**Kick-off: insulated wire end ferrule for 2.5 mm² flexible wire**

Our panel-building customers put fine-stranded wire into screw and spring terminals. Loose strands spread, break under the clamp or touch the next terminal. They need an insulated ferrule that goes over the stripped end, is crimped once with ordinary pliers, and lets the wire be taken out and refitted.

Volume is 20 million a year. This is a cheap product, used by the hundred, so cost comes first once it works.

It must fit:
- H07V-K wire, 3.4 to 4.1 mm over the insulation. The copper bundle is about 2.0 mm across, in strands of about 0.25 mm.
- DIN 46228-4, size 2.5-8: clear bore 2.2 mm, crimped portion 2.5 mm outside and 8 mm long, wire entry 4.2 mm, colour blue.
- Terminals at 5.2 mm pitch with every entry filled, and 5.0 mm pitch if possible.

Targets:
- Overall length 17 mm at most, so that the wire can turn into the duct.
- At least 3 mm of the wire's insulation covered, with no strand caught on the way in.
- 24 A continuous, with no more than 0.25 W lost at the crimp.
- After crimping, a pull of 50 N for 60 s.
- Before crimping, a push of 15 N from either end without damage or loosening.
- Indoor cabinets, with conductors at up to 70 °C.

Processes and suppliers are open.

**Design reasoning**

**What the brief fixes and what it leaves**

The standard fixes the metal end: 2.2 mm bore, 2.5 mm outside, 8 mm bare. That makes the wall 0.15 mm. The entry is fixed at 4.2 mm. I am left with the insulating end, the joint between metal and plastic, and the path of the strands between them.

Three loads matter. Threading pushes the metal forward while fingers hold the plastic. A knock on the tip pushes it back. After crimping, the wire is pulled with 50 N. The first two act on the joint between the pieces, the third on the crimp.

The loss limit gives a resistance budget: 0.25 W / (24 A)² = 0.43 milliohm. The metal must therefore conduct well, and its surfaces must stay clean.

**Two pieces, joined after moulding**

I use a copper tube and a plastic collar. Moulding the collar around the tube would save a joint, but 20 million soft tubes would have to be loaded into the mould, and the tool would have to seal on a 0.15 mm wall without crushing it. Moulding the collar alone keeps the shot short and the tool simple.

For the joint I weigh two layouts. The tube could enter from the front and stop against a step inside the collar. Threading would then push it back out, with only friction to hold it. Instead the tube enters straight through the wire's mouth, and its rear end is spread into a conical seat. The threading push now lands on the flare.

The seat takes the flare between 2.5 and 3.0 mm diameter, a projected area of π/4 × (3.0² − 2.5²) = 2.2 mm². At 15 N that is about 7 MPa, which is low against the 40 MPa or so at which conditioned PA6 yields.

**Getting 0.25 mm strands past the joint**

A straight tube end would face the strands with a ledge 0.15 mm wide all round. The flare all but removes it. It opens at 40° to the axis to a rim of 3.1 mm, and the seat is sunk by the thickness of the tube wall. The plastic funnel, at 23° to the axis, therefore ends in line with the inside of the flare. The groove left between them is about 0.10 mm wide along the slope, less than half a strand.

The bend has a 0.5 mm radius on the outside and 0.65 mm on the inside, so the wall stays even through it.

**Holding the tube against a push on the tip**

The flare's slope does nothing in this direction, so two press fits share the load. The nose bore is 2.4 mm on a 2.5 mm tube and grips over a straight length of about 1.36 mm. The flare's rim is 3.1 mm in a seat 3.0 mm across, so it bites 0.05 mm into the wall all round.

The nose stretches by up to 0.1 / 2.4 = 4.2%. Dry nylon could crack at that, so the collars are conditioned in damp air before the press.

**The pocket for the insulation**

The pocket is 4 mm deep and tapers 1.5° a side, from 4.2 mm at the mouth to 3.99 mm at its floor. The taper frees the core pin and centres the wire. Thin insulation runs past the floor and stops in the funnel: a 3.4 mm wire is covered for 4.7 mm, a 4.0 mm wire for 3.8 mm. With 11.5 mm stripped, the strands of these wires end between flush with the tip and 0.9 mm beyond it.

Using the full 17 mm would allow a pocket 5.7 mm deep. At the same taper its floor would be 3.90 mm, and more wires would bind before they were home. I keep 4 mm, which makes the collar 7.3 mm long.

**Wall against terminal pitch**

This is the hardest trade. A wall of 0.40 mm would give the mould more room to fill, and the sleeve would be about four times as stiff under a pinch as at 0.25 mm, since stiffness goes with the cube of the wall. But its rim would be 5.0 mm across, and at 5.0 mm pitch the rims would touch, with no room for a gate mark. I take 0.25 mm at the mouth, growing to 0.32 mm at the pocket floor, which puts the rim at 4.7 mm. The price is a softer sleeve and a mould that is harder to fill.

The outside narrows to 4.6 mm at the shoulder. A 1 mm radius and a cone at 33° to the axis follow, so no square shoulder meets the terminal's entry. The cone ends at 2.7 mm, leaving a land 0.15 mm wide around the bore instead of a sharp edge that would not fill.

**Materials**

The tube is ETP copper, tinned to at least 3 µm. It must be bought annealed. Flaring stretches the outside of the rim by 24% and its inner edge by 30%, and hard-drawn copper would split. The soft wall also folds around the strands in the crimp. A tube rolled from strip would have a seam that could open in either operation, so I choose seamless tube.

Rigid PVC is rated to about 60 °C, too low for a 70 °C conductor. Polypropylene and nylon both reach 105 °C. I choose PA6, coloured blue in the melt, because it flows well into thin walls and is tough once conditioned. Polypropylene would work too and would save the drying and conditioning.

**Making 20 million of each**

The collar is injection moulded in a straight-pull tool. No inside diameter shrinks toward the mouth, so one core pin forms the whole passage. The outside has half a degree of draft the same way. Parting line and gate sit at the mouth's rim, which leaves shoulder and cone without a seam. With 32 cavities and a 10 s cycle, a year takes 20,000,000 / 32 × 10 s, or about 1,740 hours.

The tube is cut from drawn stock. The finished piece holds 11.25 mm³ of copper, and 11.25 / 1.107 mm² of section gives a blank of 10.2 mm. Blanks are tumbled and then barrel-plated; both ends are open, so the bath drains. At this volume the cutting needs an automatic cutter, since sawing tubes singly would dominate the cost. No bought parts go into the ferrule.

**Order of assembly**

1. Set a conditioned collar in a nest, mouth up.
2. Press the straight tube in through the mouth until its rear end is at depth. The 0.1 mm radius on the tip leads it into the nose. Scatter in the cut length then falls on the bare end, not on the flare.
3. Hold the barrel in a collet and spread the rear end into its seat with a cone.
4. Check bare length, clear bore and grip, then count into bags.

**Check against the brief**

- DIN interfaces: met for the outside of 2.5 mm, bare length of 8 mm, entry of 4.2 mm and blue colour. The clear bore is missed at the nose: it is 2.2 mm as cut, and the press fit squeezes the soft tube below that. The flaring cone must gain a pilot that opens the neck to 2.2 mm again, and the bore is then to be tested.
- Length of 17 mm at most: met, 15.3 mm.
- 5.2 mm pitch: met. The rims clear by 0.5 mm. A gate mark may stand about 0.1 mm proud, and two marks facing each other still leave 0.3 mm.
- 5.0 mm pitch: to be tested. Two facing gate marks leave 5.0 − 4.7 − 0.2 = 0.1 mm. The thin wall is hard to fill, so a trial cavity has to come before the full mould, and the height of its gate marks must be measured.
- 3 mm of insulation covered: met up to 4.0 mm wire, with 3.8 mm or more. To be tested at 4.1 mm: that wire meets the taper 1.9 mm in, and its insulation must give 0.1 mm on diameter to go home. If it doesn't, the taper must drop to 0.9° a side, which covers 3 mm without a squeeze.
- No caught strands: to be tested; the groove is less than half a strand wide.
- Taking the wire out and refitting it: to be tested with the crimped barrel in a terminal.
- 24 A and 0.25 W: to be tested. I estimate 0.2 milliohm, so 24² × 0.0002 = 0.12 W.
- One crimp with ordinary pliers: to be tested, on the samples for the pull.
- 50 N pull: to be tested. It depends on the soft temper, which is only a condition of purchase.
- 15 N push: to be tested. I estimate that the joint holds about 80 N toward the tip and at least 25 N toward the mouth. Moisture swelling takes about 0.02 mm of the grip. The nylon also relaxes in storage, which these figures leave out, so stored ferrules must be pushed too; if they slip, the flare's rim must bite deeper.
- 70 °C: met by the nylon's 105 °C rating.
- 20 million a year: shown for moulding only. Rates for cutting, plating and assembly have still to be worked out.
- Cost: not costed. Tube, moulding, plating and assembly must be priced before release.

Two weak spots remain. The cone is about 1 mm thick and fills last, through a wall that starts at 0.25 mm, so first shots must be checked for sink and for cones that haven't filled. The empty sleeve also gives easily under a pinch until the wire's insulation backs it. Threading must be tried with the sleeve held in the fingers; if the mouth closes, the wall must grow, at the expense of 5.0 mm pitch.

design.py (build123d, millimetres) builds the pieces and their assembly, and ends with product, the parts list, where each made piece names the folder of its shop programs. Its other words: bodies: what moves as one, the first standing still; joins: how the copies of a body hold; order: each copy with the way it comes from, and how far; stands: false if it is held, hung or bolted down; set: formed after fitting; yearly: how many are made in a year; spec: the ratings, loads, sizes and flows of such a product.

FILE: design.py
"""Insulated wire end ferrule, 2.5 mm2 x 8 mm: a soft copper tube, pressed into a nylon collar and flared in it."""
from math import cos, radians, sin, tan

from build123d import *


# Both pieces stand along Z with the wire's entry up; z = 0 is where the tube leaves the collar.

# Tube
BORE_D = 2.2  # DIN 46228-4, for a 2.5 mm2 flexible conductor to IEC 60228
TUBE_WALL = 0.15
BARREL_L = 8  # DIN 46228-4, bare length for the crimp die and the terminal
TIP_R = 0.1
NECK_L = 1.6  # straight length in the collar's nose
FLARE_D = 3.1  # rim of the flare
FLARE_ANGLE = 40  # of the flare and its seat, to the axis
FLARE_R = 0.5  # bend at the flare's root

# Collar
COLLAR_D = 4.7  # leaves 0.3 mm between rims at 5.0 mm pitch, for their gate marks
COLLAR_L = 7.3
SHOULDER_D = 4.6  # half a degree of draft from the mouth
NOSE_D = 2.7  # a land in place of a feather edge
CONE_ANGLE = 33
SHOULDER_R = 1
MOUTH_D = 4.2  # DIN 46228-4, for H07V-K 2.5 mm2 wire, 3.4 to 4.1 across
POCKET_L = 4  # overlap on the insulation
POCKET_TAPER = 1.5  # it frees the core pin and centres the insulation
POCKET_R = 0.3  # blend from pocket to funnel
GRIP = 0.1  # on diameter: the nose grips the tube, and the flare's rim bites into the wall of its seat

TUBE_D = BORE_D + 2 * TUBE_WALL
RIM_Z = NECK_L + (FLARE_D - TUBE_D) / 2 / tan(radians(FLARE_ANGLE))
SHOULDER_Z = (SHOULDER_D - NOSE_D) / 2 / tan(radians(CONE_ANGLE))


def corner(sketch, point):
    """The vertex of a sketch at a point."""
    return sketch.vertices().sort_by_distance(point)[0]


def make_tube():
    """Seamless barrel of even wall, flared at the wire's entry."""
    flare = radians(FLARE_ANGLE)
    tip = (TUBE_D / 2, -BARREL_L)
    root = (TUBE_D / 2, NECK_L)
    entry = (FLARE_D / 2 - TUBE_WALL * cos(flare), RIM_Z + TUBE_WALL * sin(flare))
    throat = (BORE_D / 2, NECK_L + TUBE_WALL * tan(flare / 2))
    with BuildPart() as tube:
        with BuildSketch(Plane.XZ) as wall:
            Polygon((BORE_D / 2, -BARREL_L), tip, root, (FLARE_D / 2, RIM_Z), entry, throat, align=None)
            fillet(corner(wall, tip), TIP_R)
            fillet(corner(wall, root), FLARE_R)
            fillet(corner(wall, throat), FLARE_R + TUBE_WALL)
        revolve(axis=Axis.Z)
    return tube.part


def collar_outside():
    """Half section of the collar's outside: nose, cone, rounded shoulder and sleeve."""
    shoulder = (SHOULDER_D / 2, SHOULDER_Z)
    mouth = (COLLAR_D / 2, COLLAR_L)
    with BuildSketch(Plane.XZ) as outline:
        Polygon((0, 0), (NOSE_D / 2, 0), shoulder, mouth, (0, COLLAR_L), align=None)
        fillet(corner(outline, shoulder), SHOULDER_R)
    return outline.sketch


def collar_inside():
    """Half section of the passage: nose bore, seat of the flare, funnel and pocket."""
    slope = tan(radians(FLARE_ANGLE))
    nose_r, seat_r = (TUBE_D - GRIP) / 2, (FLARE_D - GRIP) / 2
    floor_r, floor_z = MOUTH_D / 2 - POCKET_L * tan(radians(POCKET_TAPER)), COLLAR_L - POCKET_L
    seat_root = (nose_r, NECK_L - GRIP / 2 / slope)
    seat_rim = (seat_r, RIM_Z - GRIP / 2 / slope)
    # The seat is sunk by the tube's wall, so that the strands run from the funnel flush onto the flare
    funnel_end = (seat_r, seat_rim[1] + TUBE_WALL / sin(radians(FLARE_ANGLE)))
    with BuildSketch(Plane.XZ) as outline:
        Polygon((0, 0), (nose_r, 0), seat_root, seat_rim, funnel_end,
                (floor_r, floor_z), (MOUTH_D / 2, COLLAR_L), (0, COLLAR_L), align=None)
        fillet(corner(outline, seat_root), FLARE_R)
        fillet(corner(outline, (floor_r, floor_z)), POCKET_R)
    return outline.sketch


def make_collar():
    """Insulating sleeve that leads the strands into the tube and covers the end of the insulation."""
    with BuildPart() as collar:
        revolve(collar_outside(), axis=Axis.Z)
        revolve(collar_inside(), axis=Axis.Z, mode=Mode.SUBTRACT)
    return collar.part


if __name__ == "__main__":
    lying = Location((0, 0, COLLAR_D / 2), (-90, 0, 0))
    assembly = Compound(children=[
        lying * make_collar(),  # Collar-1
        lying * make_tube(),  # Tube-1
    ])

product = {
    "name": "Insulated wire end ferrule 2.5 mm2 x 8 mm",
    "yearly": 20_000_000,
    "pieces": {
        # Nylon, coloured in the melt and conditioned in damp air before the tube is pressed in
        "Collar": {"folder": "collar", "material": "PA6", "finish": "#1f4bd8 plastic"},
        "Tube": {"folder": "tube", "material": "copper ETP", "finish": "tin", "set": True},
    },
    "bodies": {"ferrule": ["Collar-1", "Tube-1"]},
    "joins": [["Tube-1", "Collar-1", "press"], ["Tube-1", "Collar-1", "stake"]],
    "order": [
        {"put": ["Collar-1"]},
        {"put": ["Tube-1"], "from": [0, 1, 0], "travel": BARREL_L + COLLAR_L + 1},
    ],
    "stands": False,  # held by its wire and by the terminal
    "spec": {
        "size": [COLLAR_D, BARREL_L + COLLAR_L, COLLAR_D],
        "grams": 0.15,
        # Ratings are those of the wire and terminal that it joins, and the loss is an estimate
        "volts": 750, "amps": 24, "hz": 50, "ka": 0.3, "watts_lost": 0.12,
        "mates": [["Tube-1", "DIN 46228-4 barrel 2.5-8"], ["Collar-1", "DIN 46228-4 wire entry 2.5"]],
    },
}
